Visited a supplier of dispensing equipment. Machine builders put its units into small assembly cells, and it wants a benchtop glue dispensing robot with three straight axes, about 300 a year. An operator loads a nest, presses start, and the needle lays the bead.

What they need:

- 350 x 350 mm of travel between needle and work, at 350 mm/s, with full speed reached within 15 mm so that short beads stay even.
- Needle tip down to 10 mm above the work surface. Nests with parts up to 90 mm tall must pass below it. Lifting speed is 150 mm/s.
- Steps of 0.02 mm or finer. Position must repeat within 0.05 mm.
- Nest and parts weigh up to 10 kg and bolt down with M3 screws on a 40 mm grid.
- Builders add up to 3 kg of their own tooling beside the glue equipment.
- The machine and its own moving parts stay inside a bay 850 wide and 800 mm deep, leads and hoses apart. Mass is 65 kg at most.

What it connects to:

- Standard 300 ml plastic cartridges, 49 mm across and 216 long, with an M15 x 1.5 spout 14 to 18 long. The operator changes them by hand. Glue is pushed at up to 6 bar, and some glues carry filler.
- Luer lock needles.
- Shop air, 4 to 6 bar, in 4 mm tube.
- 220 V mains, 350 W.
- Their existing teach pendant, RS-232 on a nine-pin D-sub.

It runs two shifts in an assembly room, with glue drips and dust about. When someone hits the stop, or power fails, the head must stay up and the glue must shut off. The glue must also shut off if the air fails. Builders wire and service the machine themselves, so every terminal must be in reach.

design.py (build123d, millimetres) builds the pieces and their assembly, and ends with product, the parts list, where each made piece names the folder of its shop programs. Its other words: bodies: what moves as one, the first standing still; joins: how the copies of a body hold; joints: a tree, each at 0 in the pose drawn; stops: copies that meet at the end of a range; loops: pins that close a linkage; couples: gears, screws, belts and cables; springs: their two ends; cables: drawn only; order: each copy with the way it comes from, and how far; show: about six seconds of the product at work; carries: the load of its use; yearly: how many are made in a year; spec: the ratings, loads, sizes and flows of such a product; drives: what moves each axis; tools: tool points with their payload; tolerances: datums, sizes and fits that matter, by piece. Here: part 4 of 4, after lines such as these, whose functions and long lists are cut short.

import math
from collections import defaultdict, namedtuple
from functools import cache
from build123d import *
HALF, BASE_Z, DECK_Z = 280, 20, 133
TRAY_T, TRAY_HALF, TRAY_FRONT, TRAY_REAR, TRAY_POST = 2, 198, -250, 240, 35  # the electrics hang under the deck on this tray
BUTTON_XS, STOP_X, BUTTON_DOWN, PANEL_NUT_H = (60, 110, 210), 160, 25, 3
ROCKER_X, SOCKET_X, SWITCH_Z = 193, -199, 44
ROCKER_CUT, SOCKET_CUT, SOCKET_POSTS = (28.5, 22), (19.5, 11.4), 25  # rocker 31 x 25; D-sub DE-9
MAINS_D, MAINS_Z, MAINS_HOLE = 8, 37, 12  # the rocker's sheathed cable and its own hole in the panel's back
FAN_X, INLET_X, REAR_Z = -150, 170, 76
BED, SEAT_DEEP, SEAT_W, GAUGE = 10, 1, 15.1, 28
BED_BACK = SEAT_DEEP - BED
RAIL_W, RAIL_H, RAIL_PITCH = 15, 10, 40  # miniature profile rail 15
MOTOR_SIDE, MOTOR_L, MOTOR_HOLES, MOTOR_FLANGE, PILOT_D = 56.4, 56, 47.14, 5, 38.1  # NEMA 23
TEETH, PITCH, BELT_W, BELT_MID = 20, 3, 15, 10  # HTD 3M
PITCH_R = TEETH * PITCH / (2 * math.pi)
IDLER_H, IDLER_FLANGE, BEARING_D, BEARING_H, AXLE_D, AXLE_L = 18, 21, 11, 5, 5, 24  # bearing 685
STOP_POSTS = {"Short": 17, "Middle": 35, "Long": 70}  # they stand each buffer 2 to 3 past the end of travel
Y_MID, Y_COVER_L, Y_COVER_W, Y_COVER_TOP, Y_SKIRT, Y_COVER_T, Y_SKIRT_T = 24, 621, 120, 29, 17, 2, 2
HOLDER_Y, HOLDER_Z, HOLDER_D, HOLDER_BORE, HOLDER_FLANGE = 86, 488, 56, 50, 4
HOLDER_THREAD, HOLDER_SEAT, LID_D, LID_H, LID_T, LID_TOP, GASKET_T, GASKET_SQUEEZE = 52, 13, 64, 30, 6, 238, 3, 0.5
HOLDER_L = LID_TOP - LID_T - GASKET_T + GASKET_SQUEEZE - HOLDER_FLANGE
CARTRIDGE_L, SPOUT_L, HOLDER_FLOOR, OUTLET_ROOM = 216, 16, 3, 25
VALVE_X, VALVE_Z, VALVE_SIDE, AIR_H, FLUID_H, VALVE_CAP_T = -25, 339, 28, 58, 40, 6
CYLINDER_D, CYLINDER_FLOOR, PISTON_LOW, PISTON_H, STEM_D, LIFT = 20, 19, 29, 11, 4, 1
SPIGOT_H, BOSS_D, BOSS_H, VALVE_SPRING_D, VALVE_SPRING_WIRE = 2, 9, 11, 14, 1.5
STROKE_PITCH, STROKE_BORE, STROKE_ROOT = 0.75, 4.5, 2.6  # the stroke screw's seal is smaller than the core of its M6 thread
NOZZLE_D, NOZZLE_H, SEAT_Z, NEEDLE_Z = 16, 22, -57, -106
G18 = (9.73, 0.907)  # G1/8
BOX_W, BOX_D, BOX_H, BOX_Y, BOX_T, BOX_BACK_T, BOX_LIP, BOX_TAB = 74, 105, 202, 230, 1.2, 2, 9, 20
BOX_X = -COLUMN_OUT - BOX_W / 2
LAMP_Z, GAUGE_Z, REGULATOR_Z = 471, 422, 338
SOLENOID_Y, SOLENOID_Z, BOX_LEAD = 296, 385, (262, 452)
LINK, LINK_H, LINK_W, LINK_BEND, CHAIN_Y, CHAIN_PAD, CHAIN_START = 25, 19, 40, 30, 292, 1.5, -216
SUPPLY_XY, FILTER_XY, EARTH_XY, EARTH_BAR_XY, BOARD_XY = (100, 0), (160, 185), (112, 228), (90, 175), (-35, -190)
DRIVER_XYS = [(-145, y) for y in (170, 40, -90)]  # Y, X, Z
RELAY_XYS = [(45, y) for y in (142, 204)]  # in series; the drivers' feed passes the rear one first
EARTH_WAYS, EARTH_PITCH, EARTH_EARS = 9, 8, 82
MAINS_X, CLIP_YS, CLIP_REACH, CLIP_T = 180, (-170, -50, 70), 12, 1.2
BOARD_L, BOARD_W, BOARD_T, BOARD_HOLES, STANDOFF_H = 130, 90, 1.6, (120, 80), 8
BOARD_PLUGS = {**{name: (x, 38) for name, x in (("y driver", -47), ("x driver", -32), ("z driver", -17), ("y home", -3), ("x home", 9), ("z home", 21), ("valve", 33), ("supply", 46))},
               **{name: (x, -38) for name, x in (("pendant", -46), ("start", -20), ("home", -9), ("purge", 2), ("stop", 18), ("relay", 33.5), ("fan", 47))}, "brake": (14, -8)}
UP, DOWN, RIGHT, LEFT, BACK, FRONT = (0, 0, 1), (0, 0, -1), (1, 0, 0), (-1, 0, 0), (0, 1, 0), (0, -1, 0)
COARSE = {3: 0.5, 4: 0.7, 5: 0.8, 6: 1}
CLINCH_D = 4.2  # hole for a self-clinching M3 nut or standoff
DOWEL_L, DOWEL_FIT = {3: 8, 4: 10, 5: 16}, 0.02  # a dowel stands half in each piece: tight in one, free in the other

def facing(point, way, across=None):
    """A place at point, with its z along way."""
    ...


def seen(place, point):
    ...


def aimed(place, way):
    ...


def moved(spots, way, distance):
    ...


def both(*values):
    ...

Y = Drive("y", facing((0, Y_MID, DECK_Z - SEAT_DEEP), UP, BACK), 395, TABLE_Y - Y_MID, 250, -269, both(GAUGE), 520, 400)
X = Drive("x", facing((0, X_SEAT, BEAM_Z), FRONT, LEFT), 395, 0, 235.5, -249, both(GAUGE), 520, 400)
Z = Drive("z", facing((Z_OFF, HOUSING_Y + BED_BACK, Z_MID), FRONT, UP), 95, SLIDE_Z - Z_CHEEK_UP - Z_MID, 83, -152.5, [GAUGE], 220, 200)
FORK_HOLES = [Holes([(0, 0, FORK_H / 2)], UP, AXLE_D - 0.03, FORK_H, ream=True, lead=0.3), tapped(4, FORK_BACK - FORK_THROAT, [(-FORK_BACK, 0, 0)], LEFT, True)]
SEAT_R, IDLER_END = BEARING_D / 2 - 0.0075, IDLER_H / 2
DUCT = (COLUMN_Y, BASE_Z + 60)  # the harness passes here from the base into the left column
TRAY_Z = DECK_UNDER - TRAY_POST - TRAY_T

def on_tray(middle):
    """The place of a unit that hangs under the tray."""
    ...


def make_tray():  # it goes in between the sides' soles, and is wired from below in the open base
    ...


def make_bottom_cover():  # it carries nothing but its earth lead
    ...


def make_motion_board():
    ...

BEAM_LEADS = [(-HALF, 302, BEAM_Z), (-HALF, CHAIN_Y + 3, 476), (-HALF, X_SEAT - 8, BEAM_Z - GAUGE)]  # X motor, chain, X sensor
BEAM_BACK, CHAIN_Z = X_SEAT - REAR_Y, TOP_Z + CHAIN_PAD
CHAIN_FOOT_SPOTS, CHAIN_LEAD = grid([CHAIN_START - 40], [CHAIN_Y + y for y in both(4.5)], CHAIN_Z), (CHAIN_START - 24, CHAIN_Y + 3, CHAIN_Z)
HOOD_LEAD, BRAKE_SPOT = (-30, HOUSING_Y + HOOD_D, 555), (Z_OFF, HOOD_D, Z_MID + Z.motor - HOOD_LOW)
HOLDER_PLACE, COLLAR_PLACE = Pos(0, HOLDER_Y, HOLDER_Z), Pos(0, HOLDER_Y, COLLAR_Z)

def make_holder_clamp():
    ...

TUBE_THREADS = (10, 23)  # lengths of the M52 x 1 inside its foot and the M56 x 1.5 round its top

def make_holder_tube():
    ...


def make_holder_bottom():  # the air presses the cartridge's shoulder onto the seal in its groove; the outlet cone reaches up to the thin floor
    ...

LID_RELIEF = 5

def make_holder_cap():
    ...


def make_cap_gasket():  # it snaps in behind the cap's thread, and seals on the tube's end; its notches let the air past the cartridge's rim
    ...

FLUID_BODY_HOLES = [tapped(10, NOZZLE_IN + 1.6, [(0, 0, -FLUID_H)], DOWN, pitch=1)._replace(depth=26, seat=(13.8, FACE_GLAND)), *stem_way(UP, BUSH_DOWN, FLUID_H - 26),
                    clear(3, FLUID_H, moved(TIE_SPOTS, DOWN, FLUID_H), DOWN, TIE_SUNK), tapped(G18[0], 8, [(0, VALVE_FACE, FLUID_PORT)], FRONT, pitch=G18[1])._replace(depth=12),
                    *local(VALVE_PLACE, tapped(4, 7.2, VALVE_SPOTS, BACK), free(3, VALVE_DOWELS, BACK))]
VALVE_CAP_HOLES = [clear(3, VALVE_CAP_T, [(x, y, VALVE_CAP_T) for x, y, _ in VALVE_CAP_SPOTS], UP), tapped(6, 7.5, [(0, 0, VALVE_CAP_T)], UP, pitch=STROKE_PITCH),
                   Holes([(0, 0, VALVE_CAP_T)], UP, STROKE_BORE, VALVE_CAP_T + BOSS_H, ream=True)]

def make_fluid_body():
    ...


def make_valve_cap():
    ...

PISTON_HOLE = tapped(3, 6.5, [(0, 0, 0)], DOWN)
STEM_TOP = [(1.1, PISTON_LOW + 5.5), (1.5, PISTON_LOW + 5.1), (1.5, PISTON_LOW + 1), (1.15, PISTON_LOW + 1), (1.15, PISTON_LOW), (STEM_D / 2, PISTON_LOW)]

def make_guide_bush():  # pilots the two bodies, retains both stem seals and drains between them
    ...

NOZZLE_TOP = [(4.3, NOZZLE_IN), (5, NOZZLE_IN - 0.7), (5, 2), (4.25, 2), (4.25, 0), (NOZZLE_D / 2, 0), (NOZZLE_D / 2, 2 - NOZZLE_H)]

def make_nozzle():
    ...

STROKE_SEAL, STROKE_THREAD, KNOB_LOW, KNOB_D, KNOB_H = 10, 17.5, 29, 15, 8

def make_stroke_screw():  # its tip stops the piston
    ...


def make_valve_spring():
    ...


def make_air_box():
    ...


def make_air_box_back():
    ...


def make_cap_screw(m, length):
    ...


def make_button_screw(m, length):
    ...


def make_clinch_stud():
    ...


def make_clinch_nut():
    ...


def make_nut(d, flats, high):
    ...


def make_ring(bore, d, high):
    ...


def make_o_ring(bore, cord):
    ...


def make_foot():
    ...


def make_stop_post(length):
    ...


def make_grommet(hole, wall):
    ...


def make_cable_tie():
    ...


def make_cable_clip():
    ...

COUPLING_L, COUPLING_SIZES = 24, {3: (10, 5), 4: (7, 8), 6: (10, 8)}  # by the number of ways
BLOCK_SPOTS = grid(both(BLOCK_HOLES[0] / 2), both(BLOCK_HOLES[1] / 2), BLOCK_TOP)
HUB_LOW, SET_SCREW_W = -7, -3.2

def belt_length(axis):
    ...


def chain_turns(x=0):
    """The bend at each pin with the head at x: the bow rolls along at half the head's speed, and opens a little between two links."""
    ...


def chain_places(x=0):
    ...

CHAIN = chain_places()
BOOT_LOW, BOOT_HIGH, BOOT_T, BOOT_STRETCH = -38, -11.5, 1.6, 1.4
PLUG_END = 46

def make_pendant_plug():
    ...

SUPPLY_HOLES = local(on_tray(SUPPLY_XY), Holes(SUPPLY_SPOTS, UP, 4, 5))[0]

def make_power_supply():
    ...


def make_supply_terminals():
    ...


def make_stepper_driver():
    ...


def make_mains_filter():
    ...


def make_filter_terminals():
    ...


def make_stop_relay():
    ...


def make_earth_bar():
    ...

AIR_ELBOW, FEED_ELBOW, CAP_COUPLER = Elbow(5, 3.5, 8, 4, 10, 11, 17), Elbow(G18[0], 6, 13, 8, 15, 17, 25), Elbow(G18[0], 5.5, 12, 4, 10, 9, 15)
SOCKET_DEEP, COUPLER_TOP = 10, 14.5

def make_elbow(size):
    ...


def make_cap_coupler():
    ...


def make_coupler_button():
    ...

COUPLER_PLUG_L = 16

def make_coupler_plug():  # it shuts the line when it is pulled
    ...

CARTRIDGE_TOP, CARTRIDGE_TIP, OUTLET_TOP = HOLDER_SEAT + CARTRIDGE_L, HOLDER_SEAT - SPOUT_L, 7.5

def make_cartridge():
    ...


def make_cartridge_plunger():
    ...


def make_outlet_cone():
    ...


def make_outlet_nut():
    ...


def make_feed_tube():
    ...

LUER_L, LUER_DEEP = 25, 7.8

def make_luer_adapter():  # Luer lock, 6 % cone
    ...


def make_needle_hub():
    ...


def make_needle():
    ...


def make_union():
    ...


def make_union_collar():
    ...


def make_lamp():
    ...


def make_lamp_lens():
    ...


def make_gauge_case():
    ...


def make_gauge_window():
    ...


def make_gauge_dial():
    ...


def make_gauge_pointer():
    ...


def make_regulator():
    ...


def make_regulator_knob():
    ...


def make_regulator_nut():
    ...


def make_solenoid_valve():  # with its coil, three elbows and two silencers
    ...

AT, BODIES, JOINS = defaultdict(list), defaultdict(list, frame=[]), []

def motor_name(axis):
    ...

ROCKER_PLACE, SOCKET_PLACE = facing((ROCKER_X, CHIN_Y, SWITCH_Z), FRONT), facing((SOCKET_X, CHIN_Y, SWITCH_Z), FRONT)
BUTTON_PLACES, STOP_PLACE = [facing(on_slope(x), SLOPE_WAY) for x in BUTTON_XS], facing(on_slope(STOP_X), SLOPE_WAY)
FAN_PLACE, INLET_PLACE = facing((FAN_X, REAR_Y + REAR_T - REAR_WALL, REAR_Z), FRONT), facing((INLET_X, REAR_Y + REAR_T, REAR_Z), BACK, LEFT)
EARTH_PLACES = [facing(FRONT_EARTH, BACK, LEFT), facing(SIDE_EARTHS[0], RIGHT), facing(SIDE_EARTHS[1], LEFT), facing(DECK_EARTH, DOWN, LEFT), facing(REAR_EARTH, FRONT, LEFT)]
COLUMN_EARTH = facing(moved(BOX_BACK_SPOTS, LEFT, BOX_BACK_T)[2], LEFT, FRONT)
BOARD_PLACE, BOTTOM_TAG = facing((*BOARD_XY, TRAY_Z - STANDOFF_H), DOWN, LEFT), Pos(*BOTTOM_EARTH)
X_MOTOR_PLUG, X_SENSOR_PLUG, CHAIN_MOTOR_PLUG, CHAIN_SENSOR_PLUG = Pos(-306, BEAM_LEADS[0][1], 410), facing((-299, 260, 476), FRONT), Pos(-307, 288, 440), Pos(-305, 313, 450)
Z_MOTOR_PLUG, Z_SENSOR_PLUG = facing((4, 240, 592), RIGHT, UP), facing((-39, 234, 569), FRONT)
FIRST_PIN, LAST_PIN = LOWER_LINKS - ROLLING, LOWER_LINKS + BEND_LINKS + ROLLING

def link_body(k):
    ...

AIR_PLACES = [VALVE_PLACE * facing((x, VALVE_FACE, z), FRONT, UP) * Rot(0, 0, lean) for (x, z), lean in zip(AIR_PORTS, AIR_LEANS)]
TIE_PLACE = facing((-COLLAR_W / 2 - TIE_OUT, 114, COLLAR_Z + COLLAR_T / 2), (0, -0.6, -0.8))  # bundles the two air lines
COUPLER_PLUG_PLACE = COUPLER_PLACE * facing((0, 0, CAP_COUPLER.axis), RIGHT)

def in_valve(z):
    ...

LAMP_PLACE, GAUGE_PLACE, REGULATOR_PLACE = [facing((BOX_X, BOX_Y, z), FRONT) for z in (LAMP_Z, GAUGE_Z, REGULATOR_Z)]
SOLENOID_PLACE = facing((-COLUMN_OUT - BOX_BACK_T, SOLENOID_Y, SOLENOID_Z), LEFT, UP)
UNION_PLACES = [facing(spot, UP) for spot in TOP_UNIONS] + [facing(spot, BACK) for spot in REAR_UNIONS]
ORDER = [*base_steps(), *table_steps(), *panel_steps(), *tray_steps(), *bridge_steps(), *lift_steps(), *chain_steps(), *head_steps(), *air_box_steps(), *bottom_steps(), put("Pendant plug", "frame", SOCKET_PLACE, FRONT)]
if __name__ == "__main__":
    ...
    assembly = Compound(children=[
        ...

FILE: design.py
        *[at * make_stroke_screw() for at in AT["Stroke screw"]],  # Stroke screw
        *[at * make_nut(6, 10, 3) for at in AT["Lock nut"]],  # Lock nut

        *[at * make_o_ring(2.5, 1.2) for at in AT["Stroke screw seal"]],  # Stroke screw seal
        *[at * make_fluid_body() for at in AT["Fluid body"]],  # Fluid body
        *[at * make_guide_bush() for at in AT["Guide bush"]],  # Guide bush
        *[at * make_o_ring(10, 1.5) for at in AT["Nozzle seal"]],  # Nozzle seal
        *[at * make_nozzle() for at in AT["Nozzle"]],  # Nozzle
        *[at * make_valve_spring() for at in AT["Valve spring"]],  # Valve spring
        *[at * make_o_ring(20.5, 1.5) for at in AT["Cap seal"]],  # Cap seal
        *[at * make_valve_cap() for at in AT["Valve cap"]],  # Valve cap
        *[at * make_elbow(AIR_ELBOW) for at in AT["Air elbow"]],  # Air elbow
        *[at * make_elbow(FEED_ELBOW) for at in AT["Feed elbow"]],  # Feed elbow
        *[at * make_o_ring(3, 1) for at in AT["Tip seal"]],  # Tip seal
        *[at * make_luer_adapter() for at in AT["Luer adapter"]],  # Luer adapter
        *[at * make_needle_hub() for at in AT["Needle hub"]],  # Needle hub
        *[at * make_needle() for at in AT["Needle"]],  # Needle
        *[at * make_holder_clamp() for at in AT["Holder clamp"]],  # Holder clamp
        *[at * make_holder_tube() for at in AT["Holder tube"]],  # Holder tube
        *[at * make_holder_bottom() for at in AT["Holder bottom"]],  # Holder bottom
        *[at * make_o_ring(50, 1.5) for at in AT["Foot seal"]],  # Foot seal
        *[at * make_o_ring(32, 3) for at in AT["Shoulder seal"]],  # Shoulder seal
        *[at * make_holder_cap() for at in AT["Holder cap"]],  # Holder cap
        *[at * make_cap_gasket() for at in AT["Cap gasket"]],  # Cap gasket
        *[at * make_cap_coupler() for at in AT["Cap coupler"]],  # Cap coupler
        *[at * make_coupler_button() for at in AT["Coupler button"]],  # Coupler button
        *[at * make_coupler_plug() for at in AT["Coupler plug"]],  # Coupler plug
        *[at * make_cartridge() for at in AT["Cartridge"]],  # Cartridge
        *[at * make_cartridge_plunger() for at in AT["Cartridge plunger"]],  # Cartridge plunger
        *[at * make_outlet_cone() for at in AT["Outlet cone"]],  # Outlet cone
        *[at * make_outlet_nut() for at in AT["Outlet nut"]],  # Outlet nut
        *[at * make_feed_tube() for at in AT["Feed tube"]],  # Feed tube
        *[at * make_cable_tie() for at in AT["Cable tie"]],  # Cable tie
        *[at * make_air_box() for at in AT["Air box"]],  # Air box
        *[at * make_regulator() for at in AT["Regulator"]],  # Regulator
        *[at * make_regulator_knob() for at in AT["Regulator knob"]],  # Regulator knob
        *[at * make_regulator_nut() for at in AT["Regulator nut"]],  # Regulator nut
        *[at * make_union() for at in AT["Union"]],  # Union
        *[at * make_union_collar() for at in AT["Union collar"]],  # Union collar
        *[at * make_nut(12, 14, PANEL_NUT_H) for at in AT["Union nut"]],  # Union nut
        *[at * make_gauge_window() for at in AT["Gauge window"]],  # Gauge window
        *[at * make_gauge_case() for at in AT["Gauge case"]],  # Gauge case
        *[at * make_gauge_dial() for at in AT["Gauge dial"]],  # Gauge dial
        *[at * make_gauge_pointer() for at in AT["Gauge pointer"]],  # Gauge pointer
        *[at * make_nut(40, 44, PANEL_NUT_H) for at in AT["Gauge nut"]],  # Gauge nut
        *[at * make_lamp() for at in AT["Lamp"]],  # Lamp
        *[at * make_lamp_lens() for at in AT["Lamp lens"]],  # Lamp lens
        *[at * make_nut(8, 10, PANEL_NUT_H) for at in AT["Lamp nut"]],  # Lamp nut
        *[at * make_air_box_back() for at in AT["Air box back"]],  # Air box back
        *[at * make_grommet(12, BOX_BACK_T) for at in AT["Box grommet"]],  # Box grommet
        *[at * make_clinch_nut() for at in AT["Clinch nut"]],  # Clinch nut
        *[at * make_solenoid_valve() for at in AT["Solenoid valve"]],  # Solenoid valve
        *[at * make_tray() for at in AT["Tray"]],  # Tray
        *[at * make_stop_post(TRAY_POST) for at in AT["Tray post"]],  # Tray post
        *[at * make_cable_clip() for at in AT["Cable clip"]],  # Cable clip
        *[at * make_bottom_cover() for at in AT["Bottom cover"]],  # Bottom cover
        *[at * make_clinch_stud() for at in AT["Clinch stud"]],  # Clinch stud
        *[at * make_ring(3, CLINCH_D, TRAY_T + STANDOFF_H) for at in AT["Standoff"]],  # Standoff
        *[at * make_power_supply() for at in AT["Power supply"]],  # Power supply
        *[at * make_supply_terminals() for at in AT["Supply terminals"]],  # Supply terminals
        *[at * make_stepper_driver() for at in AT["Stepper driver"]],  # Stepper driver
        *[at * make_mains_filter() for at in AT["Mains filter"]],  # Mains filter
        *[at * make_filter_terminals() for at in AT["Filter terminals"]],  # Filter terminals
        *[at * make_stop_relay() for at in AT["Stop relay"]],  # Stop relay
        *[at * make_earth_bar() for at in AT["Earth bar"]],  # Earth bar
        *[at * make_motion_board() for at in AT["Motion board"]],  # Motion board
        *[at * make_foot() for at in AT["Foot"]],  # Foot
        *[at * make_pendant_plug() for at in AT["Pendant plug"]],  # Pendant plug
        *[at * make_button_screw(3, 6) for at in AT["Button screw M3x6"]],  # Button screw M3x6
        *[at * make_button_screw(3, 8) for at in AT["Button screw M3x8"]],  # Button screw M3x8
        *[at * make_button_screw(3, 12) for at in AT["Button screw M3x12"]],  # Button screw M3x12
        *[at * make_button_screw(4, 6) for at in AT["Button screw M4x6"]],  # Button screw M4x6
        *[at * make_button_screw(4, 8) for at in AT["Button screw M4x8"]],  # Button screw M4x8
        *[at * make_button_screw(4, 10) for at in AT["Button screw M4x10"]],  # Button screw M4x10
        *[at * make_button_screw(4, 12) for at in AT["Button screw M4x12"]],  # Button screw M4x12
        *[at * make_button_screw(4, 16) for at in AT["Button screw M4x16"]],  # Button screw M4x16
        *[at * make_button_screw(4, 20) for at in AT["Button screw M4x20"]],  # Button screw M4x20
        *[at * make_cap_screw(3, 6) for at in AT["Screw M3x6"]],  # Screw M3x6
        *[at * make_cap_screw(3, 8) for at in AT["Screw M3x8"]],  # Screw M3x8
        *[at * make_cap_screw(3, 12) for at in AT["Screw M3x12"]],  # Screw M3x12
        *[at * make_cap_screw(3, 16) for at in AT["Screw M3x16"]],  # Screw M3x16
        *[at * make_cap_screw(3, 25) for at in AT["Screw M3x25"]],  # Screw M3x25
        *[at * make_cap_screw(3, 40) for at in AT["Screw M3x40"]],  # Screw M3x40
        *[at * make_cap_screw(4, 12) for at in AT["Screw M4x12"]],  # Screw M4x12
        *[at * make_cap_screw(4, 20) for at in AT["Screw M4x20"]],  # Screw M4x20
        *[at * make_cap_screw(4, 25) for at in AT["Screw M4x25"]],  # Screw M4x25
        *[at * make_cap_screw(5, 12) for at in AT["Screw M5x12"]],  # Screw M5x12
        *[at * make_cap_screw(5, 16) for at in AT["Screw M5x16"]],  # Screw M5x16
        *[at * make_cap_screw(5, 25) for at in AT["Screw M5x25"]],  # Screw M5x25
        *[at * make_cap_screw(5, 40) for at in AT["Screw M5x40"]],  # Screw M5x40
        *[at * make_cap_screw(6, 12) for at in AT["Screw M6x12"]],  # Screw M6x12
        *[at * make_cap_screw(6, 16) for at in AT["Screw M6x16"]],  # Screw M6x16
        *[at * make_cap_screw(6, 20) for at in AT["Screw M6x20"]],  # Screw M6x20
    ])


# ---------------------------------------------------------------- pieces

def thread(male, d, pitch, start, end):
    return {"male": male, "d": d, "pitch": pitch, "from": start, "to": end}


def axial(male, d, pitch, low, high):
    return thread(male, d, pitch, (0, 0, low), (0, 0, high))


def tapped_in(spots, m, way, depth, pitch=None):
    return [thread(False, m, pitch or COARSE[m], spot, end) for spot, end in zip(spots, moved(spots, way, -depth))]


def made(material, finish, *names, **more):
    return {name: {"folder": name.lower().replace(" ", "_"), "material": material, "finish": finish, **more} for name in names}


def bought(what, material, finish, grams, *threads, **more):
    return {"bought": what, "material": material, "finish": finish, "grams": grams, **({"threads": list(threads)} if threads else {}), **more}


PROFILE, PLATE, STAINLESS, SILVER, BLACK, ORANGE = "aluminium 6063-T6", "aluminium 6061-T6", "stainless steel 304", "#d9dadb anodised aluminium", "#17171a anodised aluminium", "#e88f1c anodised aluminium"
MOTOR, RAIL, CHAIN_NAME = "stepper motor NEMA 23, 56 long, 1.8 deg, 2.8 A, 1.2 N m, 8 mm shaft", "miniature linear guide 15, profile rail with blocks MGN15C", "drag chain 15 x 30 R48 with end brackets"
BRAKE_MOTOR = f"{MOTOR}, with power-off brake 1 N m, 24 V 9 W"
BUTTON, STOP, ROCKER = "push button 19 mm, stainless, 24 V 2 A", "emergency stop button 16 mm, 2 NC, twist to release, 24 V 3 A", "rocker switch 31 x 25, two poles, 250 V 16 A"
FAN, GAUGE_NAME, REGULATOR, LAMP = "fan 60 x 25, 24 V 2 W", "panel pressure gauge 40, 0 to 10 bar", "relieving panel air regulator G1/8, 0.5 to 8 bar, with a Y branch on its inlet", "signal lamp 8 mm, LED 24 V 0.4 W"
UNION, COUPLER, OUTLET = "bulkhead push-in union for 4 mm tube", "quick coupler G1/8 for 4 mm tube: straight-through body with thumb latch, self-sealing plug on the line", "cartridge outlet adapter M15 x 1.5 to 8 mm tube"
SUPPLY, FILTER = "enclosed power supply 230 V to 24 V 14.6 A 350 W with fan", "mains filter 250 V 6 A"
CARTRIDGE, NEEDLE = "glue cartridge 300 ml", "dispensing needle 21 G with Luer lock hub"

PIECES = {
    **made(PROFILE, SILVER, "Left side", "Right side", "Front panel", "Cross member", "Y wall", "Y cover", "Saddle", "Left column", "Right column", "Beam", "X cover", "Z housing", "Z cover", "Motor cover"),
    **made(PLATE, SILVER, "Deck", "Rear panel", "End block", "Table", "X carriage", "Z slide", "Top cap", "Bottom cap", "Tool plate", "Holder clamp", "Belt clamp", "Belt grip"),
    **made(PLATE, SILVER, "Idler fork", threads=tapped_in(FORK_HOLES[1].spots, 4, LEFT, FORK_HOLES[1].depth)),
    **made(PLATE, "aluminium", "Idler"),
    **made(STAINLESS, "stainless steel", "Front cap", "End plate", "Home flag", "Chain bracket"),
    **made("aluminium 5052-H32", SILVER, "Column cap", "Motor hatch", "Motor cover floor"),
    **made("galvanised steel DX51D", "zinc steel", "Tray", "Bottom cover"),
    **made("steel DC01", "#e9e8e2 paint", "Air box", "Air box back"),
    **made("FR4", "green plastic", "Motion board"),
    **made(PLATE, BLACK, "Holder tube", threads=[axial(False, HOLDER_THREAD, 1, 0, TUBE_THREADS[0]), axial(True, HOLDER_D, 1.5, HOLDER_L - TUBE_THREADS[1], HOLDER_L)]),
    **made(PLATE, BLACK, "Holder bottom", threads=[axial(True, HOLDER_THREAD, 1, HOLDER_FLANGE + 2, HOLDER_SEAT)]),
    **made(PLATE, BLACK, "Holder cap", threads=[axial(False, HOLDER_D, 1.5, -LID_H, -LID_T - LID_RELIEF)]),
    **made("rubber NBR", "black rubber", "Cap gasket"),
    **made(PLATE, ORANGE, "Air body"),
    **made(PLATE, ORANGE, "Valve cap", threads=tapped_in(VALVE_CAP_HOLES[1].spots, 6, UP, VALVE_CAP_HOLES[1].tap[2], STROKE_PITCH)),
    **made(PLATE, SILVER, "Fluid body", threads=tapped_in(FLUID_BODY_HOLES[0].spots, 10, DOWN, FLUID_BODY_HOLES[0].tap[2], 1)),
    **made(PLATE, "aluminium", "Piston", threads=tapped_in(PISTON_HOLE.spots, 3, DOWN, 6.5)),
    **made("stainless steel 420", "stainless steel", "Stem", threads=[axial(True, 3, 0.5, PISTON_LOW + 1, STEM_TOP[0][1])]),
    **made("stainless steel 303", "stainless steel", "Nozzle", threads=[axial(True, 10, 1, 2, NOZZLE_TOP[0][1]), axial(True, 6, 0.75, -NOZZLE_H - 7, -NOZZLE_H - 2)]),
    **made("stainless steel 303", "stainless steel", "Stroke screw", threads=[axial(True, 6, STROKE_PITCH, STROKE_THREAD, KNOB_LOW - 2)]),
    **made("acetal (POM)", "white plastic", "Guide bush"),
    **made("spring steel", "blackened steel", "Valve spring"),
    **{name: {"bought": f"{standard} {name.split()[-1]}", "finish": "stainless steel"} for name in AT
       for kind, standard in (("Screw M", "ISO4762"), ("Button screw M", "ISO7380"), ("Countersunk screw M", "ISO10642")) if name.startswith(kind)},
    "Grip screw, thread lock": {"bought": "ISO4762 M3x8", "finish": "stainless steel"},
    "Pulley screw, thread lock": {"bought": "ISO4026 M4x4", "finish": "stainless steel"},
    "Nut M4": {"bought": "ISO4032 M4", "finish": "stainless steel"},
    "Clinch nut": {"bought": "CLINCH M3"},
    "Clinch stud": {"bought": "STUD M4x10"},
    "Standoff": {"bought": f"STANDOFF M3x{TRAY_T + STANDOFF_H}"},
    "Tension nut": {"bought": "ISO4035 M4", "finish": "stainless steel"},
    "Idler axle": {"bought": f"ISO2338 {AXLE_D}x{AXLE_L}"},  # class h8: it slides through the bearings and is tight in the fork
    **{f"Dowel {d}": {"bought": f"ISO2338 {d}x{length}"} for d, length in DOWEL_L.items()},
    "Bearing inner ring": {"bought": "BEARING 685"},
    "Bearing outer ring": {"bought": "BEARING 685"},
    "Lock nut": {"bought": f"ISO4035 M6x{STROKE_PITCH}", "finish": "stainless steel"},
    **{name: {"bought": f"ORING {size}", "material": f"rubber {compound}"} for name, size, compound in (
        ("Piston seal", "17x1.5", "NBR"), ("Cap seal", "20.5x1.5", "NBR"), ("Stroke screw seal", "2.5x1.2", "NBR"), ("Foot seal", "50x1.5", "NBR"), ("Shoulder seal", "32x3", "NBR"),
        ("Stem seal", "4x1.5", "FKM"), ("Nozzle seal", "10x1.5", "FKM"), ("Tip seal", "3x1", "FKM"))},
    "Shim": bought("shim washer 5 x 7 x 0.5", "steel", "steel", 0.1),
    "Bearing spacer": bought("spacer sleeve 5 x 7 x 8", "steel", "steel", 1.2),
    "Slot nut": bought("T-slot nut M6 with spring ball, slot 6", "steel", "zinc steel", 5, axial(False, 6, 1, -5, 0.9)),
    "Bolt cap": bought("hole plug 13", "LDPE", "black plastic", 0.4),
    "Foot": bought("rubber foot 38 x 20 with steel washer, for M6", "rubber", "black rubber", 22),
    **{name: bought(f"male-female hexagon standoff M4 x {length} + 6, 7 across flats", "steel", "zinc steel", round(0.33 * length), axial(True, 4, 0.7, -6, 0), axial(False, 4, 0.7, length - 8, length))
       for name, length in {**{f"{size} stop post": length for size, length in STOP_POSTS.items()}, "Tray post": TRAY_POST}.items()},
    "Duct sleeve": bought("nylon snap bushing 22 x 20, grip 37", "PA6", "black plastic", 2.8),
    "Lead sleeve": bought("split nylon snap bushing 16 x 14, grip 9", "PA6", "black plastic", 0.5),
    "Box grommet": bought("rubber grommet 12 x 8", "rubber", "black rubber", 0.7),
    "Mains grommet": bought("rubber grommet 12 x 8, for a 3 mm wall", "rubber", "black rubber", 0.8),
    "Motor grommet": bought("split rubber grommet 16 x 12", "rubber", "black rubber", 1.1),
    "Cable clip": bought("nylon P-clip 8, for M4", "PA6", "black plastic", 0.8),
    **{f"Coupling {ways}": bought(f"keyed wire-to-wire plug and socket, 3 mm pitch, {ways} ways, 5 A", "PA6", "black plastic", ways / 2) for ways in COUPLING_SIZES},
    "Cable tie": bought("cable tie 2.5 x 100 with adhesive base", "PA6", "black plastic", 0.3),
    "Lock washer": bought("toothed lock washer DIN 6798 A 4.3", "steel", "zinc steel", 0.2),
    "Buffer": bought("polyurethane buffer 10 x 8, 90 Shore A, with M4 stud", "rubber", "black rubber", 2, axial(True, 4, 0.7, -6, 0)),
    "Long rail": bought(RAIL, "hardened steel", "steel", 550),
    "Short rail": bought(RAIL, "hardened steel", "steel", 233),
    "Guide block": bought(RAIL, "hardened steel", "steel", 59, *tapped_in(BLOCK_SPOTS, 3, UP, 4.2)),
    "Motor": bought(MOTOR, "steel", "black paint", 540),
    "Motor rotor": bought(MOTOR, "steel", "steel", 180),
    "Brake motor": bought(BRAKE_MOTOR, "steel", "black paint", 870),
    "Brake motor rotor": bought(BRAKE_MOTOR, "steel", "steel", 200),
    "Pulley": bought("timing pulley HTD 3M, 20 teeth, for 15 mm belt, bore 8", "aluminium", "aluminium", 14, *[thread(False, 4, 0.7, (4 * x, 4 * y, SET_SCREW_W), (8 * x, 8 * y, SET_SCREW_W)) for x, y, _ in (RIGHT, BACK)]),
    **{f"{axis.name.upper()} belt": bought(f"timing belt HTD 3M, 15 wide, cut to {belt_length(axis):g}", "rubber", "black rubber", round(0.04 * belt_length(axis))) for axis in (X, Y, Z)},
    "Home sensor": bought("slotted optical sensor, NPN, 24 V 15 mA", "PBT", "black plastic", 4),
    "Chain link": bought(CHAIN_NAME, "PA6-GF30", "black plastic", 8),
    "Chain foot": bought(CHAIN_NAME, "PA6-GF30", "black plastic", 11),
    "Chain head": bought(CHAIN_NAME, "PA6-GF30", "black plastic", 11),
    "Button body": bought(BUTTON, "stainless steel", "stainless steel", 16, axial(True, 19, 1, -16, 0)),
    "Button": bought(BUTTON, "stainless steel", "stainless steel", 4),
    "Button nut": bought(BUTTON, "stainless steel", "stainless steel", 3, axial(False, 19, 1, 0, PANEL_NUT_H)),
    "Stop body": bought(STOP, "PC", "#f2c21a plastic", 12, axial(True, 16, 1, -10, 0)),
    "Stop head": bought(STOP, "PC", "#e0242c plastic", 8),
    "Stop nut": bought(STOP, "PC", "black plastic", 1, axial(False, 16, 1, 0, PANEL_NUT_H)),
    "Rocker body": bought(ROCKER, "PA6", "black plastic", 12),
    "Rocker": bought(ROCKER, "PC", "#d81a1a plastic", 3),
    "Rocker boot": bought("insulating boot for a rocker switch 31 x 25, 250 V", "rubber", "black rubber", 4),
    "Pendant socket": bought("D-sub socket DE-9, solder cups", "steel", "zinc steel", 7),
    "Jack post": bought("D-sub jack post M3 to 4-40 UNC", "brass", "nickel", 1, axial(True, 3, 0.5, -5, 0), axial(False, 2.8, 0.635, 1, 5)),
    "Pendant plug": bought("moulded D-sub plug DE-9 of the teach pendant's lead", "PVC", "#f59331 plastic", 28, *[thread(True, 2.8, 0.635, (x, 0, 2.5), (x, 0, 6)) for x in both(SOCKET_POSTS / 2)]),
    "Mains inlet": bought("mains inlet IEC C14 with fuse 250 V T3.15 A", "PA6", "black plastic", 20),
    "Fan frame": bought(FAN, "PBT", "black plastic", 45),
    "Fan rotor": bought(FAN, "PBT", "black plastic", 18),
    "Power supply": bought(SUPPLY, "aluminium", "aluminium", 740, *tapped_in(SUPPLY_HOLES.spots, 4, DOWN, 5)),
    "Stepper driver": bought("microstep driver 24 V 4.2 A, 6400 steps a turn", "aluminium", "black paint", 280),
    "Supply terminals": bought(SUPPLY, "PA6", "black plastic", 20),
    "Mains filter": bought(FILTER, "steel", "nickel", 100),
    "Filter terminals": bought(FILTER, "PA6", "black plastic", 10),
    "Stop relay": bought("power relay, coil 24 V 1.9 W, contact 30 A at 30 V DC", "PBT", "black plastic", 55),
    "Earth bar": bought(f"brass earth bar, {EARTH_WAYS} ways", "brass", "brass", 48),
    "Earth tag": bought("earth ring terminal M4", "copper", "tin", 1),
    "Air elbow": bought("push-in elbow M5 for 4 mm tube", "PBT", "black plastic", 5, axial(True, 5, 0.8, -AIR_ELBOW.stud, 0)),
    "Feed elbow": bought("push-in elbow G1/8 for 8 mm tube", "PBT", "#4c9ee0 plastic", 14, axial(True, *G18, -FEED_ELBOW.stud, 0)),
    "Cap coupler": bought(COUPLER, "brass", "chrome", 18, axial(True, *G18, -CAP_COUPLER.stud, 0)),
    "Coupler button": bought(COUPLER, "acetal", "#3f6fd0 plastic", 0.2),
    "Coupler plug": bought(COUPLER, "brass", "chrome", 7),
    "Cartridge": bought(CARTRIDGE, "HDPE", "white plastic", 45, axial(True, 15, 1.5, CARTRIDGE_TIP, HOLDER_SEAT - HOLDER_FLOOR)),
    "Cartridge plunger": bought(CARTRIDGE, "HDPE", "white plastic", 6),
    "Outlet cone": bought(OUTLET, "PP", "white plastic", 4, axial(False, 15, 1.5, CARTRIDGE_TIP, OUTLET_TOP)),
    "Outlet nut": bought(OUTLET, "brass", "chrome", 10),
    "Feed tube": bought("polyurethane hose 8 x 6", "TPU", "#f0f0ec plastic", 4, tube=FEED_ELBOW.tube),
    "Luer adapter": bought("Luer lock adapter M6 x 0.75", "stainless steel", "stainless steel", 12, axial(False, 6, 0.75, -LUER_DEEP, 0)),
    "Needle hub": bought(NEEDLE, "PP", "#9fc79a plastic", 0.3),
    "Needle": bought(NEEDLE, "stainless steel", "stainless steel", 0.05),
    "Union": bought(UNION, "brass", "nickel", 14, axial(True, 12, 1, -8, 0)),
    "Union collar": bought(UNION, "acetal", "black plastic", 0.3),
    "Union nut": bought(UNION, "brass", "nickel", 1.4, axial(False, 12, 1, 0, PANEL_NUT_H)),
    "Lamp": bought(LAMP, "brass", "chrome", 3, axial(True, 8, 0.75, -12, 0)),
    "Lamp lens": bought(LAMP, "PC", "#c81414 plastic", 0.2),
    "Lamp nut": bought(LAMP, "brass", "chrome", 1, axial(False, 8, 0.75, 0, PANEL_NUT_H)),
    "Gauge case": bought(GAUGE_NAME, "steel", "chrome", 60, axial(True, 40, 1, -24, 0)),
    "Gauge window": bought(GAUGE_NAME, "PC", "clear", 1.3),
    "Gauge dial": bought(GAUGE_NAME, "aluminium", "white paint", 2),
    "Gauge pointer": bought(GAUGE_NAME, "aluminium", "black paint", 0.2),
    "Gauge nut": bought(GAUGE_NAME, "steel", "zinc steel", 10, axial(False, 40, 1, 0, PANEL_NUT_H)),
    "Regulator": bought(REGULATOR, "aluminium", "grey paint", 170, axial(True, 30, 1.5, 0, 8)),
    "Regulator knob": bought(REGULATOR, "acetal", "black plastic", 10),
    "Regulator nut": bought(REGULATOR, "acetal", "black plastic", 4, axial(False, 30, 1.5, 0, 6)),
    "Solenoid valve": bought("solenoid valve 5/2, 24 V 3 W, with elbows and silencers", "aluminium", "aluminium", 160),
}


# ---------------------------------------------------------------- cables and air lines

# Rails
#   220 V, 350 W at most: inlet with T3.15 A fuse, filter, two-pole rocker, power supply. All its tabs have insulated receptacles; to the rocker and back it runs as one sheathed
#     four-core cable, clipped along the tray's right edge, through a hole of its own into the rocker's boot.
#   Earth: from the inlet to a stud of its own on the bare tray; from a bar on the tray to the supply and its 0 V, the deck, both sides, the front and rear panels, the bottom cover,
#     and the left column with the air box.
#   24 V, 14.6 A, from the supply: through the contacts of two stop relays in series to the three drivers (2.8 A a phase, 1.5 mm2); direct to the motion board (0.9 A, fused 1.5 A).
#   5 V, 0.5 A, and 3.3 V, 0.1 A: made on the motion board, for the drivers' inputs, the pendant and the logic.
# Loads and inputs
#   Y, X, Z motors: a 4.2 A microstep driver each, by four cores of 0.5 mm2; step, direction and enable from the board's "driver" plugs.
#   Z brake, 1 N m against 0.53 from the filled head and its payload: the board's "brake" output, 24 V 0.38 A, by two more cores of the motor's cable.
#     It is released only while the stop button is out, the drivers have their supply and the controller holds Z; the controller lets go when that supply sinks under 20 V.
#   Y, X, Z home sensors: the board's "home" plugs, 24 V, NPN. No encoders.
#   Solenoid valve and its lamp: the board's "valve" output, 24 V 0.15 A. Fan: "fan". Start, home and purge buttons, and the RS-232 pendant: a plug each.
#   Stop button: one contact feeds the coils of both stop relays, the brake and the solenoid valve, so that the drivers lose their supply, Z is held and the valve shuts; the other tells the board.
#   Stop relays: the board's only five-way plug, with the coils' common feed, a return for each coil and a read-back behind each contact. Before a start both read-backs must be dead,
#     and the second must stay dead while the first relay alone is closed; otherwise a contact has stayed shut, and the controller doesn't start.

def run(d, *corners, body="frame"):
    """The points of a cable that goes from corner to corner, round a bend at each."""
    points, last = [], len(corners) - 2
    for k, (a, b) in enumerate(zip(map(Vector, corners), map(Vector, corners[1:]))):
        way, ease = (b - a).normalized(), min(3.5 * d, (b - a).length * (0.48 if 0 < k < last else 0.9))
        points += [[body, tuple(point), tuple(way)] for point in (a + way * ease * (k > 0), b - way * ease * (k < last))]
    return points


def cable(d, colour, *points):
    return {"d": d, "finish": colour if colour == "clear" else f"{colour} plastic", "through": list(points)}


def wire(d, colour, *corners):
    return cable(d, colour, *run(d, *corners))


def twin(*corners, spread=3):
    """A red and a black core side by side, the last two corners spread to the terminals."""
    return [wire(1.8, colour, *moved(corners[:-2], (0.9, 0.9, 0.9), way), *moved(corners[-2:], RIGHT, spread * way)) for colour, way in (("red", -1), ("black", 1))]


def hanging(point, z):
    """A lead's first two corners: it leaves its terminal downward."""
    return [point, (*point[:2], z)]


def from_board(name, z):
    return hanging(seen(BOARD_PLACE, (*BOARD_PLUGS[name], BOARD_T)), z)


def from_supply(k, z):
    """k: -4 to -2 are 24 V, -1 to 1 are 0 V, 2 is earth, 3 and 4 are mains."""
    return hanging(seen(on_tray(SUPPLY_XY), (9.5 * k, -99, 20)), z)


def from_relay(x, y, z, k=0):
    """k: 1 is the rear relay, which the feed passes first."""
    return hanging(seen(on_tray(RELAY_XYS[k]), (x, y, 41)), z)


def from_earth_bar(k, z):
    return hanging(seen(on_tray(EARTH_BAR_XY), (0, EARTH_PITCH * (EARTH_WAYS // 2 - k), 5)), z)


def to_driver(k, along, x):
    """Across from x to a driver's plugs: along is -30 for signals, 17 and 22 for the supply, 35 for the motor."""
    end = seen(on_tray(DRIVER_XYS[k]), (48, along, 19))
    return [(x, *end[1:]), end]


def up_column(lane, y, dy, dz, x):
    """From the lane's last corner to the rear, at y to the left, through the duct and into the left column."""
    return [(lane[0], y, lane[2]), (-165, y, lane[2]), (-220, DUCT[0] + dy, DUCT[1] + dz), (x, DUCT[0] + dy, DUCT[1] + dz), (x, DUCT[0] + dy, 200)]


def into(coupling, end, out=30, aside=0):
    """Up to one end of a coupling."""
    return [seen(coupling, (0, aside, end * (COUPLING_L / 2 + away))) for away in (out, 0)]


def in_chain(lane):
    return [[link_body(k), seen(place, (LINK / 2, lane, 0)), aimed(place, RIGHT)] for k, place in enumerate(CHAIN[:-1]) if k % 4 == 0 or k >= FIRST_PIN] + [["head", seen(CHAIN[-1], (31, lane, 1)), LEFT]]


def to_chain(d, coupling, lane, reach=19, rise=15):
    """From its coupling in the column into the beam, and in an S up through the chain's foot."""
    x, y, z, start = CHAIN_LEAD[0] - 1, CHAIN_Y + lane, BEAM_LEADS[1][2] - 3, into(coupling, 1)[1]
    return [*run(d, start, (start[0], y, z), (x - reach, y, z)), ["frame", (x, y, z + rise), (0.25, 0, 1)], ["frame", (x + reach, y, z + 2 * rise), RIGHT]]


def into_hood(aside):
    return ["head", moved([HOOD_LEAD], RIGHT, aside)[0], FRONT]


def filter_tab(x, y):
    return seen(on_tray(FILTER_XY), (x, y, 20))


def to_tag(place):
    return [seen(place, (x, 0, 2.5)) for x in (32, 18)]


EARTH, LANE_Z = "#9cc230", 56
SHEATH = [(MAINS_X, y, TRAY_Z - CLIP_T - MAINS_D / 2) for y in (CLIP_YS[-1] + 20, CLIP_YS[0] - 30)] + [(ROCKER_X, -255, MAINS_Z), seen(ROCKER_PLACE, (0, MAINS_Z - SWITCH_Z, BOOT_LOW + BOOT_T))]
CABLES = [wire(MAINS_D, "white", *SHEATH)]
for colour, way, terminal in (("brown", 1, 4), ("blue", -1, 3)):
    pin = seen(INLET_PLACE, (-7 * way, 3, -32))
    (rear_feed, front_feed), (rear_back, front_back) = [moved([SHEATH[0], SHEATH[-1]], (way, 0, level), 1.3) for level in (1, -1)]
    CABLES += [wire(2.5, colour, pin, (pin[0], 285, pin[2]), filter_tab(12 * way, -65), filter_tab(12 * way, -38)),
               wire(2.5, colour, filter_tab(12 * way, 38), filter_tab(12 * way, 56), moved([rear_feed], BACK, 18)[0], rear_feed),
               wire(2.5, colour, *from_supply(terminal, 46 + 4 * way), (rear_back[0], 124 - 4 * way, 46 + 4 * way), (rear_back[0], 108 - 4 * way, rear_back[2] - 3), rear_back),
               *[wire(2.5, colour, core, seen(ROCKER_PLACE, (5 * way, z, -26))) for core, z in ((front_feed, 5.5), (front_back, -5.5))]]
CABLES += [wire(2.5, EARTH, seen(INLET_PLACE, (0, 7, -32)), (INLET_X, 285, 88), (165, 248, 80), *to_tag(on_tray(EARTH_XY))),
           wire(2.5, EARTH, *from_earth_bar(0, 52), *from_supply(2, 52)[::-1]),
           wire(2.5, EARTH, *from_earth_bar(1, 46), *from_supply(1, 46)[::-1]),
           wire(2.5, EARTH, *from_earth_bar(2, 27), (118, 130, 27), (100, -245, 27), (100, -272, 49), *to_tag(EARTH_PLACES[0])),
           wire(2.5, EARTH, *from_earth_bar(3, 40), (228, 205, 40), (236, 205, 76), *to_tag(EARTH_PLACES[2])),
           wire(2.5, EARTH, *from_earth_bar(4, 36), (-228, 205, 36), (-236, 205, 76), *to_tag(EARTH_PLACES[1])),
           wire(2.5, EARTH, *from_earth_bar(5, 42), *up_column((20, 0, 42), 268, 0, -7.5, -311.5), (-311.5, BOX_LEAD[0] - 3, 300), (-308, BOX_LEAD[0] - 2, BOX_LEAD[1] - 2), (-332, BOX_LEAD[0] - 2, BOX_LEAD[1] - 2),
                (-334, 258, 466), *to_tag(COLUMN_EARTH)[1:]),
           wire(2.5, EARTH, *from_earth_bar(6, 62), (58, 252, 62), (58, 252, 118), *to_tag(EARTH_PLACES[3])),
           wire(2.5, EARTH, *from_earth_bar(7, 50), (194, 300, 50), (194, 322, 74), *to_tag(EARTH_PLACES[4])),
           wire(2.5, EARTH, *from_earth_bar(8, 30), (190, 235, 25), (190, 315, 25), (120, 315, 25), (120, 290, 23), *to_tag(BOTTOM_TAG)),  # slack enough to lay the cover beside the base
           wire(3, "red", *from_supply(-4, 32), *from_relay(8, 10, 32, 1)[::-1]),
           wire(3, "red", *from_relay(-8, 10, 32, 1), *from_relay(8, 10, 32)[::-1]),
           *twin(*from_board("supply", 44), (40, -120, 44), *from_supply(-1.5, 44)[::-1], spread=4.75),
           *twin(*from_board("relay", 25), (-20, 110, 25), (10, 166, 25), *from_relay(0, -10, 25)[::-1], spread=8),
           wire(1.8, "yellow", *moved(from_board("relay", 28), LEFT, 4), (-26, 100, 28), *from_relay(-8, 10, 28)[::-1]),
           wire(1.8, "yellow", *moved(from_board("relay", 30), RIGHT, 4), (-10, 110, 30), *from_relay(-8, 10, 30, 1)[::-1]),
           wire(1.8, "black", *moved(from_board("relay", 25), LEFT, 6), (-32, 110, 25), (5, 205, 25), *from_relay(8, -10, 25, 1)[::-1]),
           wire(1.8, "red", *from_relay(-8, -10, 39), (30, 183, 39), *from_relay(-8, -10, 39, 1)[::-1]),  # the coils' common feed
           *twin(*from_board("fan", 44), (-195, -170, 44), (-195, 232, 44), (FAN_X - 19, 300, 32), (FAN_X - 19, 308, REAR_Z - 27), (FAN_X - 19, 319, REAR_Z - 27)),
           wire(4, "grey", *from_board("pendant", 36), (-150, -258, 36), (SOCKET_X, -272, 62), (SOCKET_X, -298, 62), (SOCKET_X, -308, SWITCH_Z), seen(SOCKET_PLACE, (0, 0, -9))),
           wire(4, "grey", *from_board("stop", 50), (-20, -274, 50), (110, -274, 60), (STOP_X, -274, 74), seen(STOP_PLACE, (0, 0, -56)), seen(STOP_PLACE, (0, 0, -28)))]
for k, name in enumerate(("start", "home", "purge")):  # the buttons' leads keep high, above the mains cable
    y, z = -256 - 5 * k, 64 + 10 * k
    CABLES += twin(*from_board(name, 60), (from_board(name, 60)[0][0], y, 60), (20, y, z), (BUTTON_XS[k], y, z), *[seen(BUTTON_PLACES[k], (0, 0, back)) for back in (-54, -35)], spread=4.75)
for k, name in enumerate("yxz"):
    signal, plus, minus = to_driver(k, -30, from_board(f"{name} driver", LANE_Z)[0][0]), to_driver(k, 17, 19), to_driver(k, 22, 25)
    CABLES += [wire(3, "red", *from_relay(-8, 10, 33), *hanging(plus[0], 33)[::-1], plus[1]), wire(3, "black", *from_supply(k - 1, 38), *hanging(minus[0], 38)[::-1], minus[1]),
               wire(4, "grey", *from_board(f"{name} driver", LANE_Z), (signal[0][0], signal[0][1] - 40, LANE_Z), *signal)]
Y_SENSOR, Z_SENSOR, MOTOR_LANE = seen(Y.home, Y.sensor_lead), seen(Z.home, Z.sensor_lead), -79

CABLES += [wire(5, "black", *to_driver(0, 35, MOTOR_LANE)[::-1], (MOTOR_LANE, 165, 79), (MOTOR_LANE, Y_MID + Y.motor, 79), (-MOTOR_SIDE / 2, Y_MID + Y.motor, 79)),
           wire(3, "black", *from_board("y home", LANE_Z), (-32, 240, LANE_Z), (*Y_SENSOR[:2], LANE_Z), (*Y_SENSOR[:2], DECK_Z + 9), seen(Y.home, (Y.sensor[0] - 3, GAUGE + 5, 10))),
           wire(5, "black", *to_driver(1, 35, MOTOR_LANE)[::-1], (MOTOR_LANE, 40, LANE_Z), *up_column((MOTOR_LANE, 0, LANE_Z), 250, -4.5, 3, -301), *into(X_MOTOR_PLUG, -1, 50)),
           wire(5, "black", into(X_MOTOR_PLUG, 1)[1], (X_MOTOR_PLUG.position.X, *BEAM_LEADS[0][1:]), (-X.motor - MOTOR_SIDE / 2, *BEAM_LEADS[0][1:])),
           wire(3, "black", *from_board("x home", LANE_Z), *up_column(from_board("x home", LANE_Z)[1], 278, 5.5, 3, -300), (-292, 284, 240), *into(X_SENSOR_PLUG, -1, 11)),
           wire(3, "black", *into(X_SENSOR_PLUG, 1, 12)[::-1], (X_SENSOR_PLUG.position.X, *BEAM_LEADS[2][1:]), (-X.sensor[0] - 3, *BEAM_LEADS[2][1:])),
           wire(3.5, "grey", *from_board("valve", LANE_Z), *up_column(from_board("valve", LANE_Z)[1], 260, 0.5, 6.5, -298), (-294, 272, 230), (-296, BOX_LEAD[0] + 1, 380), (-300, BOX_LEAD[0] + 1, BOX_LEAD[1] + 1),
                (-342, BOX_LEAD[0] + 1, BOX_LEAD[1] + 1), seen(SOLENOID_PLACE, (55, -13, 16))),
           *twin(seen(SOLENOID_PLACE, (68, 0, 12)), (-332, SOLENOID_Y, 472), (BOX_X, 258, LAMP_Z), seen(LAMP_PLACE, (0, 0, -12))),
           wire(5, "black", *to_driver(2, 35, MOTOR_LANE)[::-1], (MOTOR_LANE, -95, 48), *up_column((MOTOR_LANE, 0, 48), 250, -4.5, -3, -307), *into(CHAIN_MOTOR_PLUG, -1, 90, -2)),
           wire(3, "grey", *from_board("brake", 50), *up_column(from_board("brake", 50)[1], 274, 4.5, -3.5, -308), *into(CHAIN_MOTOR_PLUG, -1, 90, 3)),
           wire(3, "black", *from_board("z home", LANE_Z), *up_column(from_board("z home", LANE_Z)[1], 268, 1, 1, -304), (-304, 313, 300), *into(CHAIN_SENSOR_PLUG, -1)),
           cable(6, "black", *to_chain(6, CHAIN_MOTOR_PLUG, 1.5), *in_chain(1.5),
                 ["head", (-42, 292, 576), (0, -0.2, -1)], into_hood(2), ["head", (-29, 243, 573), (0.1, -0.3, 1)], ["head", into(Z_MOTOR_PLUG, -1)[1], RIGHT]),
           cable(4, "black", *run(4, into(Z_MOTOR_PLUG, 1)[1], (30, 240, 594), seen(Z.home, (Z.motor + MOTOR_SIDE / 2, -22, -43)), body="head")),
           cable(3, "black", *to_chain(3, CHAIN_SENSOR_PLUG, 7), *in_chain(7),
                 ["head", (-49, 296, 576), (0, -0.2, -1)], into_hood(-3.5), ["head", (-36, 256, 562), (-0.4, -0.3, 1)], ["head", into(Z_SENSOR_PLUG, -1)[1], FRONT]),
           cable(3, "black", *run(3, into(Z_SENSOR_PLUG, 1)[1], (Z_SENSOR[0], 211, Z_SENSOR[2]), (Z_SENSOR[0], Z_SENSOR[1] - 9, Z_SENSOR[2]), seen(Z.home, (Z.sensor[0] - 3, GAUGE + 5, 10)), body="head")),
           cable(5, "#f59331", ["frame", seen(SOCKET_PLACE, (0, 0, PLUG_END)), FRONT], ["frame", (SOCKET_X - 3, -397, 26), DOWN], ["frame", (SOCKET_X - 3, -397, 2.5), DOWN])]


def mouth(body, place, depth, out=1):
    """A tube's end in a fitting that opens along its own z; out is -1 where the tube arrives."""
    return [body, seen(place, (0, 0, depth)), aimed(place, (0, 0, out))]


def elbow_mouth(place, size):
    return mouth("slide", place * facing((0, 0, size.axis), RIGHT), size.reach - SOCKET_DEEP, -1)


def from_union(k):
    return [mouth("frame", UNION_PLACES[k], depth) for depth in (6, 17)]


def inside_union(k, back):
    return [seen(UNION_PLACES[k], (0, 0, -13 - back)), seen(UNION_PLACES[k], (0, 0, -13))]


def regulator_port(x):
    return [seen(REGULATOR_PLACE, (x, y, -34)) for y in (32, 47)]


def inlet_branch(x):
    return [seen(REGULATOR_PLACE, (x, -30, z)) for z in (-46, -64)]


def solenoid_port(x, way, out):
    return [seen(SOLENOID_PLACE, (x, way * 22, z)) for z in (24, 24 + out)]


# Air, dry, at 4 to 6 bar, branches ahead of the regulator: the solenoid valve has the full pressure, the gauge and the cartridge what the knob sets.
# At rest the solenoid valve feeds the needle valve's upper port, which shuts it; switched on, the lower one.
CABLES += [wire(4, "blue", *inside_union(3, 12)[::-1], *inlet_branch(-4.8)[::-1]),
           wire(4, "blue", *inlet_branch(4.8), (-380, 296, 345), (-380, 274, SOLENOID_Z), solenoid_port(0, -1, 0)[0]),
           wire(4, "blue", *regulator_port(10)[:1], (BOX_X + 10, 262, 378), (-362, 290, 400), (BOX_X, 292, GAUGE_Z), seen(GAUGE_PLACE, (0, 0, -40))),
           wire(4, "blue", *regulator_port(-10), (-385, 290, 420), *inside_union(2, 26)),
           wire(4, "blue", *solenoid_port(-9.5, 1, 30), (-372, 310, 440), *inside_union(0, 22)), wire(4, "blue", *solenoid_port(9.5, 1, 16), (-360, 308, 440), *inside_union(1, 18))]
for k, lane in enumerate((-13, -8.8)):
    CABLES.append(cable(4, "clear", *from_union(k), ["frame", (-310 + 2 * k, 258 + 16 * k, 545 - 7 * k), (1, 0.3, 0)], ["frame", (CHAIN_START - 26, CHAIN_Y + lane, CHAIN_Z + 17), (1, 0.05, -0.55)], *in_chain(lane),
                        ["head", (-102 - 4 * k, 260 + 2 * k, 574 - 4 * k), (-0.1, -1, -0.35)], ["head", (-68, 189, 549 - 5 * k), (0.35, -1, -0.3)], ["slide", (-53, 140, 532 - 5.5 * k), (0.35, -0.8, -0.5)],
                        mouth("slide", TIE_PLACE * Pos(0, 2.1 - 4.2 * k, 0), 0), ["slide", (-25 - 7 * k, 91, 458 - 6 * k), (0.15 - 0.15 * k, -0.1, -1)], elbow_mouth(AIR_PLACES[k], AIR_ELBOW)))
# The line to the cartridge cap ends in the coupler's plug
CABLES.append(cable(4, "clear", *from_union(2), ["frame", (-345, 372, 470), (1, 0, 0.3)], ["frame", (-302, 330, 496), (0.5, -0.9, 0.05)], ["frame", (CHAIN_START - 48, CHAIN_Y - 4, CHAIN_Z + 7), (1, -0.05, 0.1)],
                    *in_chain(-4.5), ["head", (-46, 282, 606), (-0.2, -1, 0.7)], ["head", (-8, 240, 616), (1, -0.6, 0)], ["head", (42, 168, 640), (0.1, -0.6, 1)],
                    ["slide", (36, 148, 712), (-0.2, -0.3, 1)], mouth("slide", COUPLER_PLUG_PLACE, CAP_COUPLER.reach + COUPLER_PLUG_L, -1), mouth("slide", COUPLER_PLUG_PLACE, CAP_COUPLER.reach + COUPLER_PLUG_L - SOCKET_DEEP, -1)))


# ---------------------------------------------------------------- motion

AXES = [(Y, "frame", "table", "Y"), (X, "frame", "head", "X"), (Z, "head", "slide", "Z")]
MOTOR_TORQUE = (0.6, 1.2)  # N m, running and holding
JOINTS, COUPLES, DRIVES = [], [], []
for k, (axis, fixed, moving, big) in enumerate(AXES, 1):
    way = -1 if axis is X else 1
    along, shaft = aimed(axis.home, (way, 0, 0)), aimed(axis.home, UP)
    JOINTS += [{"name": axis.name, "type": "slide", "on": fixed, "moves": moving, "at": seen(axis.carriage, (0, 0, RAIL_H / 2)), "axis": along, "range": [end - way * axis.pose for end in both(axis.travel / 2)]},
               {"name": f"{axis.name} pulley", "type": "hinge", "on": fixed, "moves": f"{axis.name} pulley", "at": seen(axis.home, (axis.motor, 0, BED_BACK)), "axis": shaft},
               {"name": f"{axis.name} idler", "type": "hinge", "on": fixed, "moves": f"{axis.name} idler", "at": seen(axis.home, (axis.idler, 0, BELT_MID)), "axis": shaft}]
    COUPLES += [{"follows": f"{axis.name} pulley", "drive": axis.name, "ratio": -way * 360 / (TEETH * PITCH), "between": [f"Pulley-{k}", f"Belt grip-{k}"], "belt": f"{big} belt-1"},
                {"follows": f"{axis.name} idler", "drive": f"{axis.name} pulley", "between": [f"Idler-{k}", f"Pulley-{k}"], "belt": f"{big} belt-1"}]
    rated, peak = (round(1000 * torque / PITCH_R) for torque in MOTOR_TORQUE)
    motor = [f"{motor_name(axis)}{part}-{1 if axis is Z else k}" for part in ("", " rotor")]
    DRIVES.append({"joint": axis.name, "by": motor, "rated": rated, "peak": peak, "speed": axis.speed, "brake": axis is Z})

PINS = range(FIRST_PIN, LAST_PIN + 1)
JOINTS += [{"name": f"pin {k}", "type": "hinge", "on": link_body(k - 1), "moves": link_body(k), "at": seen(CHAIN[k], (0, 0, 0)), "axis": FRONT,
            "range": [-chain_turns()[k], LINK_BEND - chain_turns()[k]], "limp": True} for k in PINS]
JOINTS.append({"name": "valve", "type": "slide", "on": "slide", "moves": "stem", "at": seen(in_valve(PISTON_LOW), (0, 0, 0)), "axis": UP, "range": [0, LIFT]})
DRIVES.append({"joint": "valve", "by": ["Air body-1", "Piston-1"], "rated": 120, "peak": 180, "speed": 100})  # 4 and 6 bar under the piston, before its spring and seals take their share


def cross(start, end, seconds, ys=None):
    count, tail, frames = round(5 * abs(end - start) / LINK), (CHAIN[LAST_PIN].position - CHAIN[-1].position).length, []
    for n in range(1, count + 1):
        x = start + (end - start) * n / count
        pin = chain_places(x)[LAST_PIN].position - CHAIN[-1].position
        move = {"x": round(pin.X - math.sqrt(tail ** 2 - pin.Z ** 2), 3), **{f"pin {k}": round(chain_turns(x)[k] - chain_turns()[k], 2) for k in PINS[:-1]}}
        frames.append({"move": {**move, **({"y": ys[0] + (ys[1] - ys[0]) * n / count} if ys else {})}, "seconds": seconds / count, "steady": True})
    return frames


SHOW = [{"move": {"y": -140}, "seconds": 0.6}, *cross(0, -25, 0.7, (-140, 84)), {"move": {"z": -53}, "seconds": 0.4}, {"move": {"valve": LIFT}, "seconds": 0.1},
        *cross(-25, 75, 0.7), {"move": {"y": 184}, "seconds": 0.7, "steady": True}, *cross(75, -25, 0.7), {"move": {"y": 84}, "seconds": 0.7, "steady": True},
        {"move": {"valve": 0}, "seconds": 0.1}, {"move": {"z": 30}, "seconds": 0.5}, *cross(-25, -125, 0.8, (84, -140))]
NEEDLE_TIP = seen(in_valve(NEEDLE_Z), (0, 0, 0))

product = {
    "name": "Benchtop glue dispensing robot",
    "yearly": 300,
    "pieces": PIECES,
    "bodies": dict(BODIES),
    "joins": JOINS,
    "joints": JOINTS,
    "stops": [{"joint": "valve", "at": 0, "between": ["Stem-1", "Nozzle-1"]}, {"joint": "valve", "at": LIFT, "between": ["Piston-1", "Stroke screw-1"]}],
    "loops": [{"between": [link_body(LAST_PIN), "head"], "at": seen(CHAIN[-1], (0, 0, 0)), "axis": FRONT}],
    "couples": COUPLES,
    "springs": [{"copy": "Valve spring-1", "from": ["slide", seen(in_valve(AIR_H - SPIGOT_H), (0, 0, 0))], "to": ["stem", seen(in_valve(PISTON_LOW + PISTON_H), (0, 0, 0))]}],
    "drives": DRIVES,
    "tools": [{"on": "Needle-1", "at": NEEDLE_TIP, "payload_kg": 3}],
    "carries": [{"on": ["Table-1"], "newtons": 100}],  # a nest with its parts
    "tolerances": {"Idler": {"features": [{"at": [SEAT_R, 0, z], "size": "JS6"} for z in both(IDLER_END - BEARING_H / 2)]}},  # N6 seats: the outer rings turn under load
    "cables": CABLES,
    "order": ORDER,
    "show": SHOW,
    "spec": {
        "size": [710, 700, None],
        "grams": 55000,  # bare, without pendant and packing
        "volts": 220,
        "watts": 350,
        "loads": [{"on": "Tool plate-1", "newtons": 30, "way": DOWN}, {"in": "Air body-1", "bar": 6}, {"in": "Holder tube-1", "bar": 6}],
        "flows": [{"of": "glue", "bar": 6, "in": seen(HOLDER_PLACE, (0, 0, 0)), "out": seen(in_valve(NEEDLE_Z), (0, 0, 28)), "open": {"valve": LIFT}, "shut": {"valve": 0}, "bore": 0.5}],
    },
}
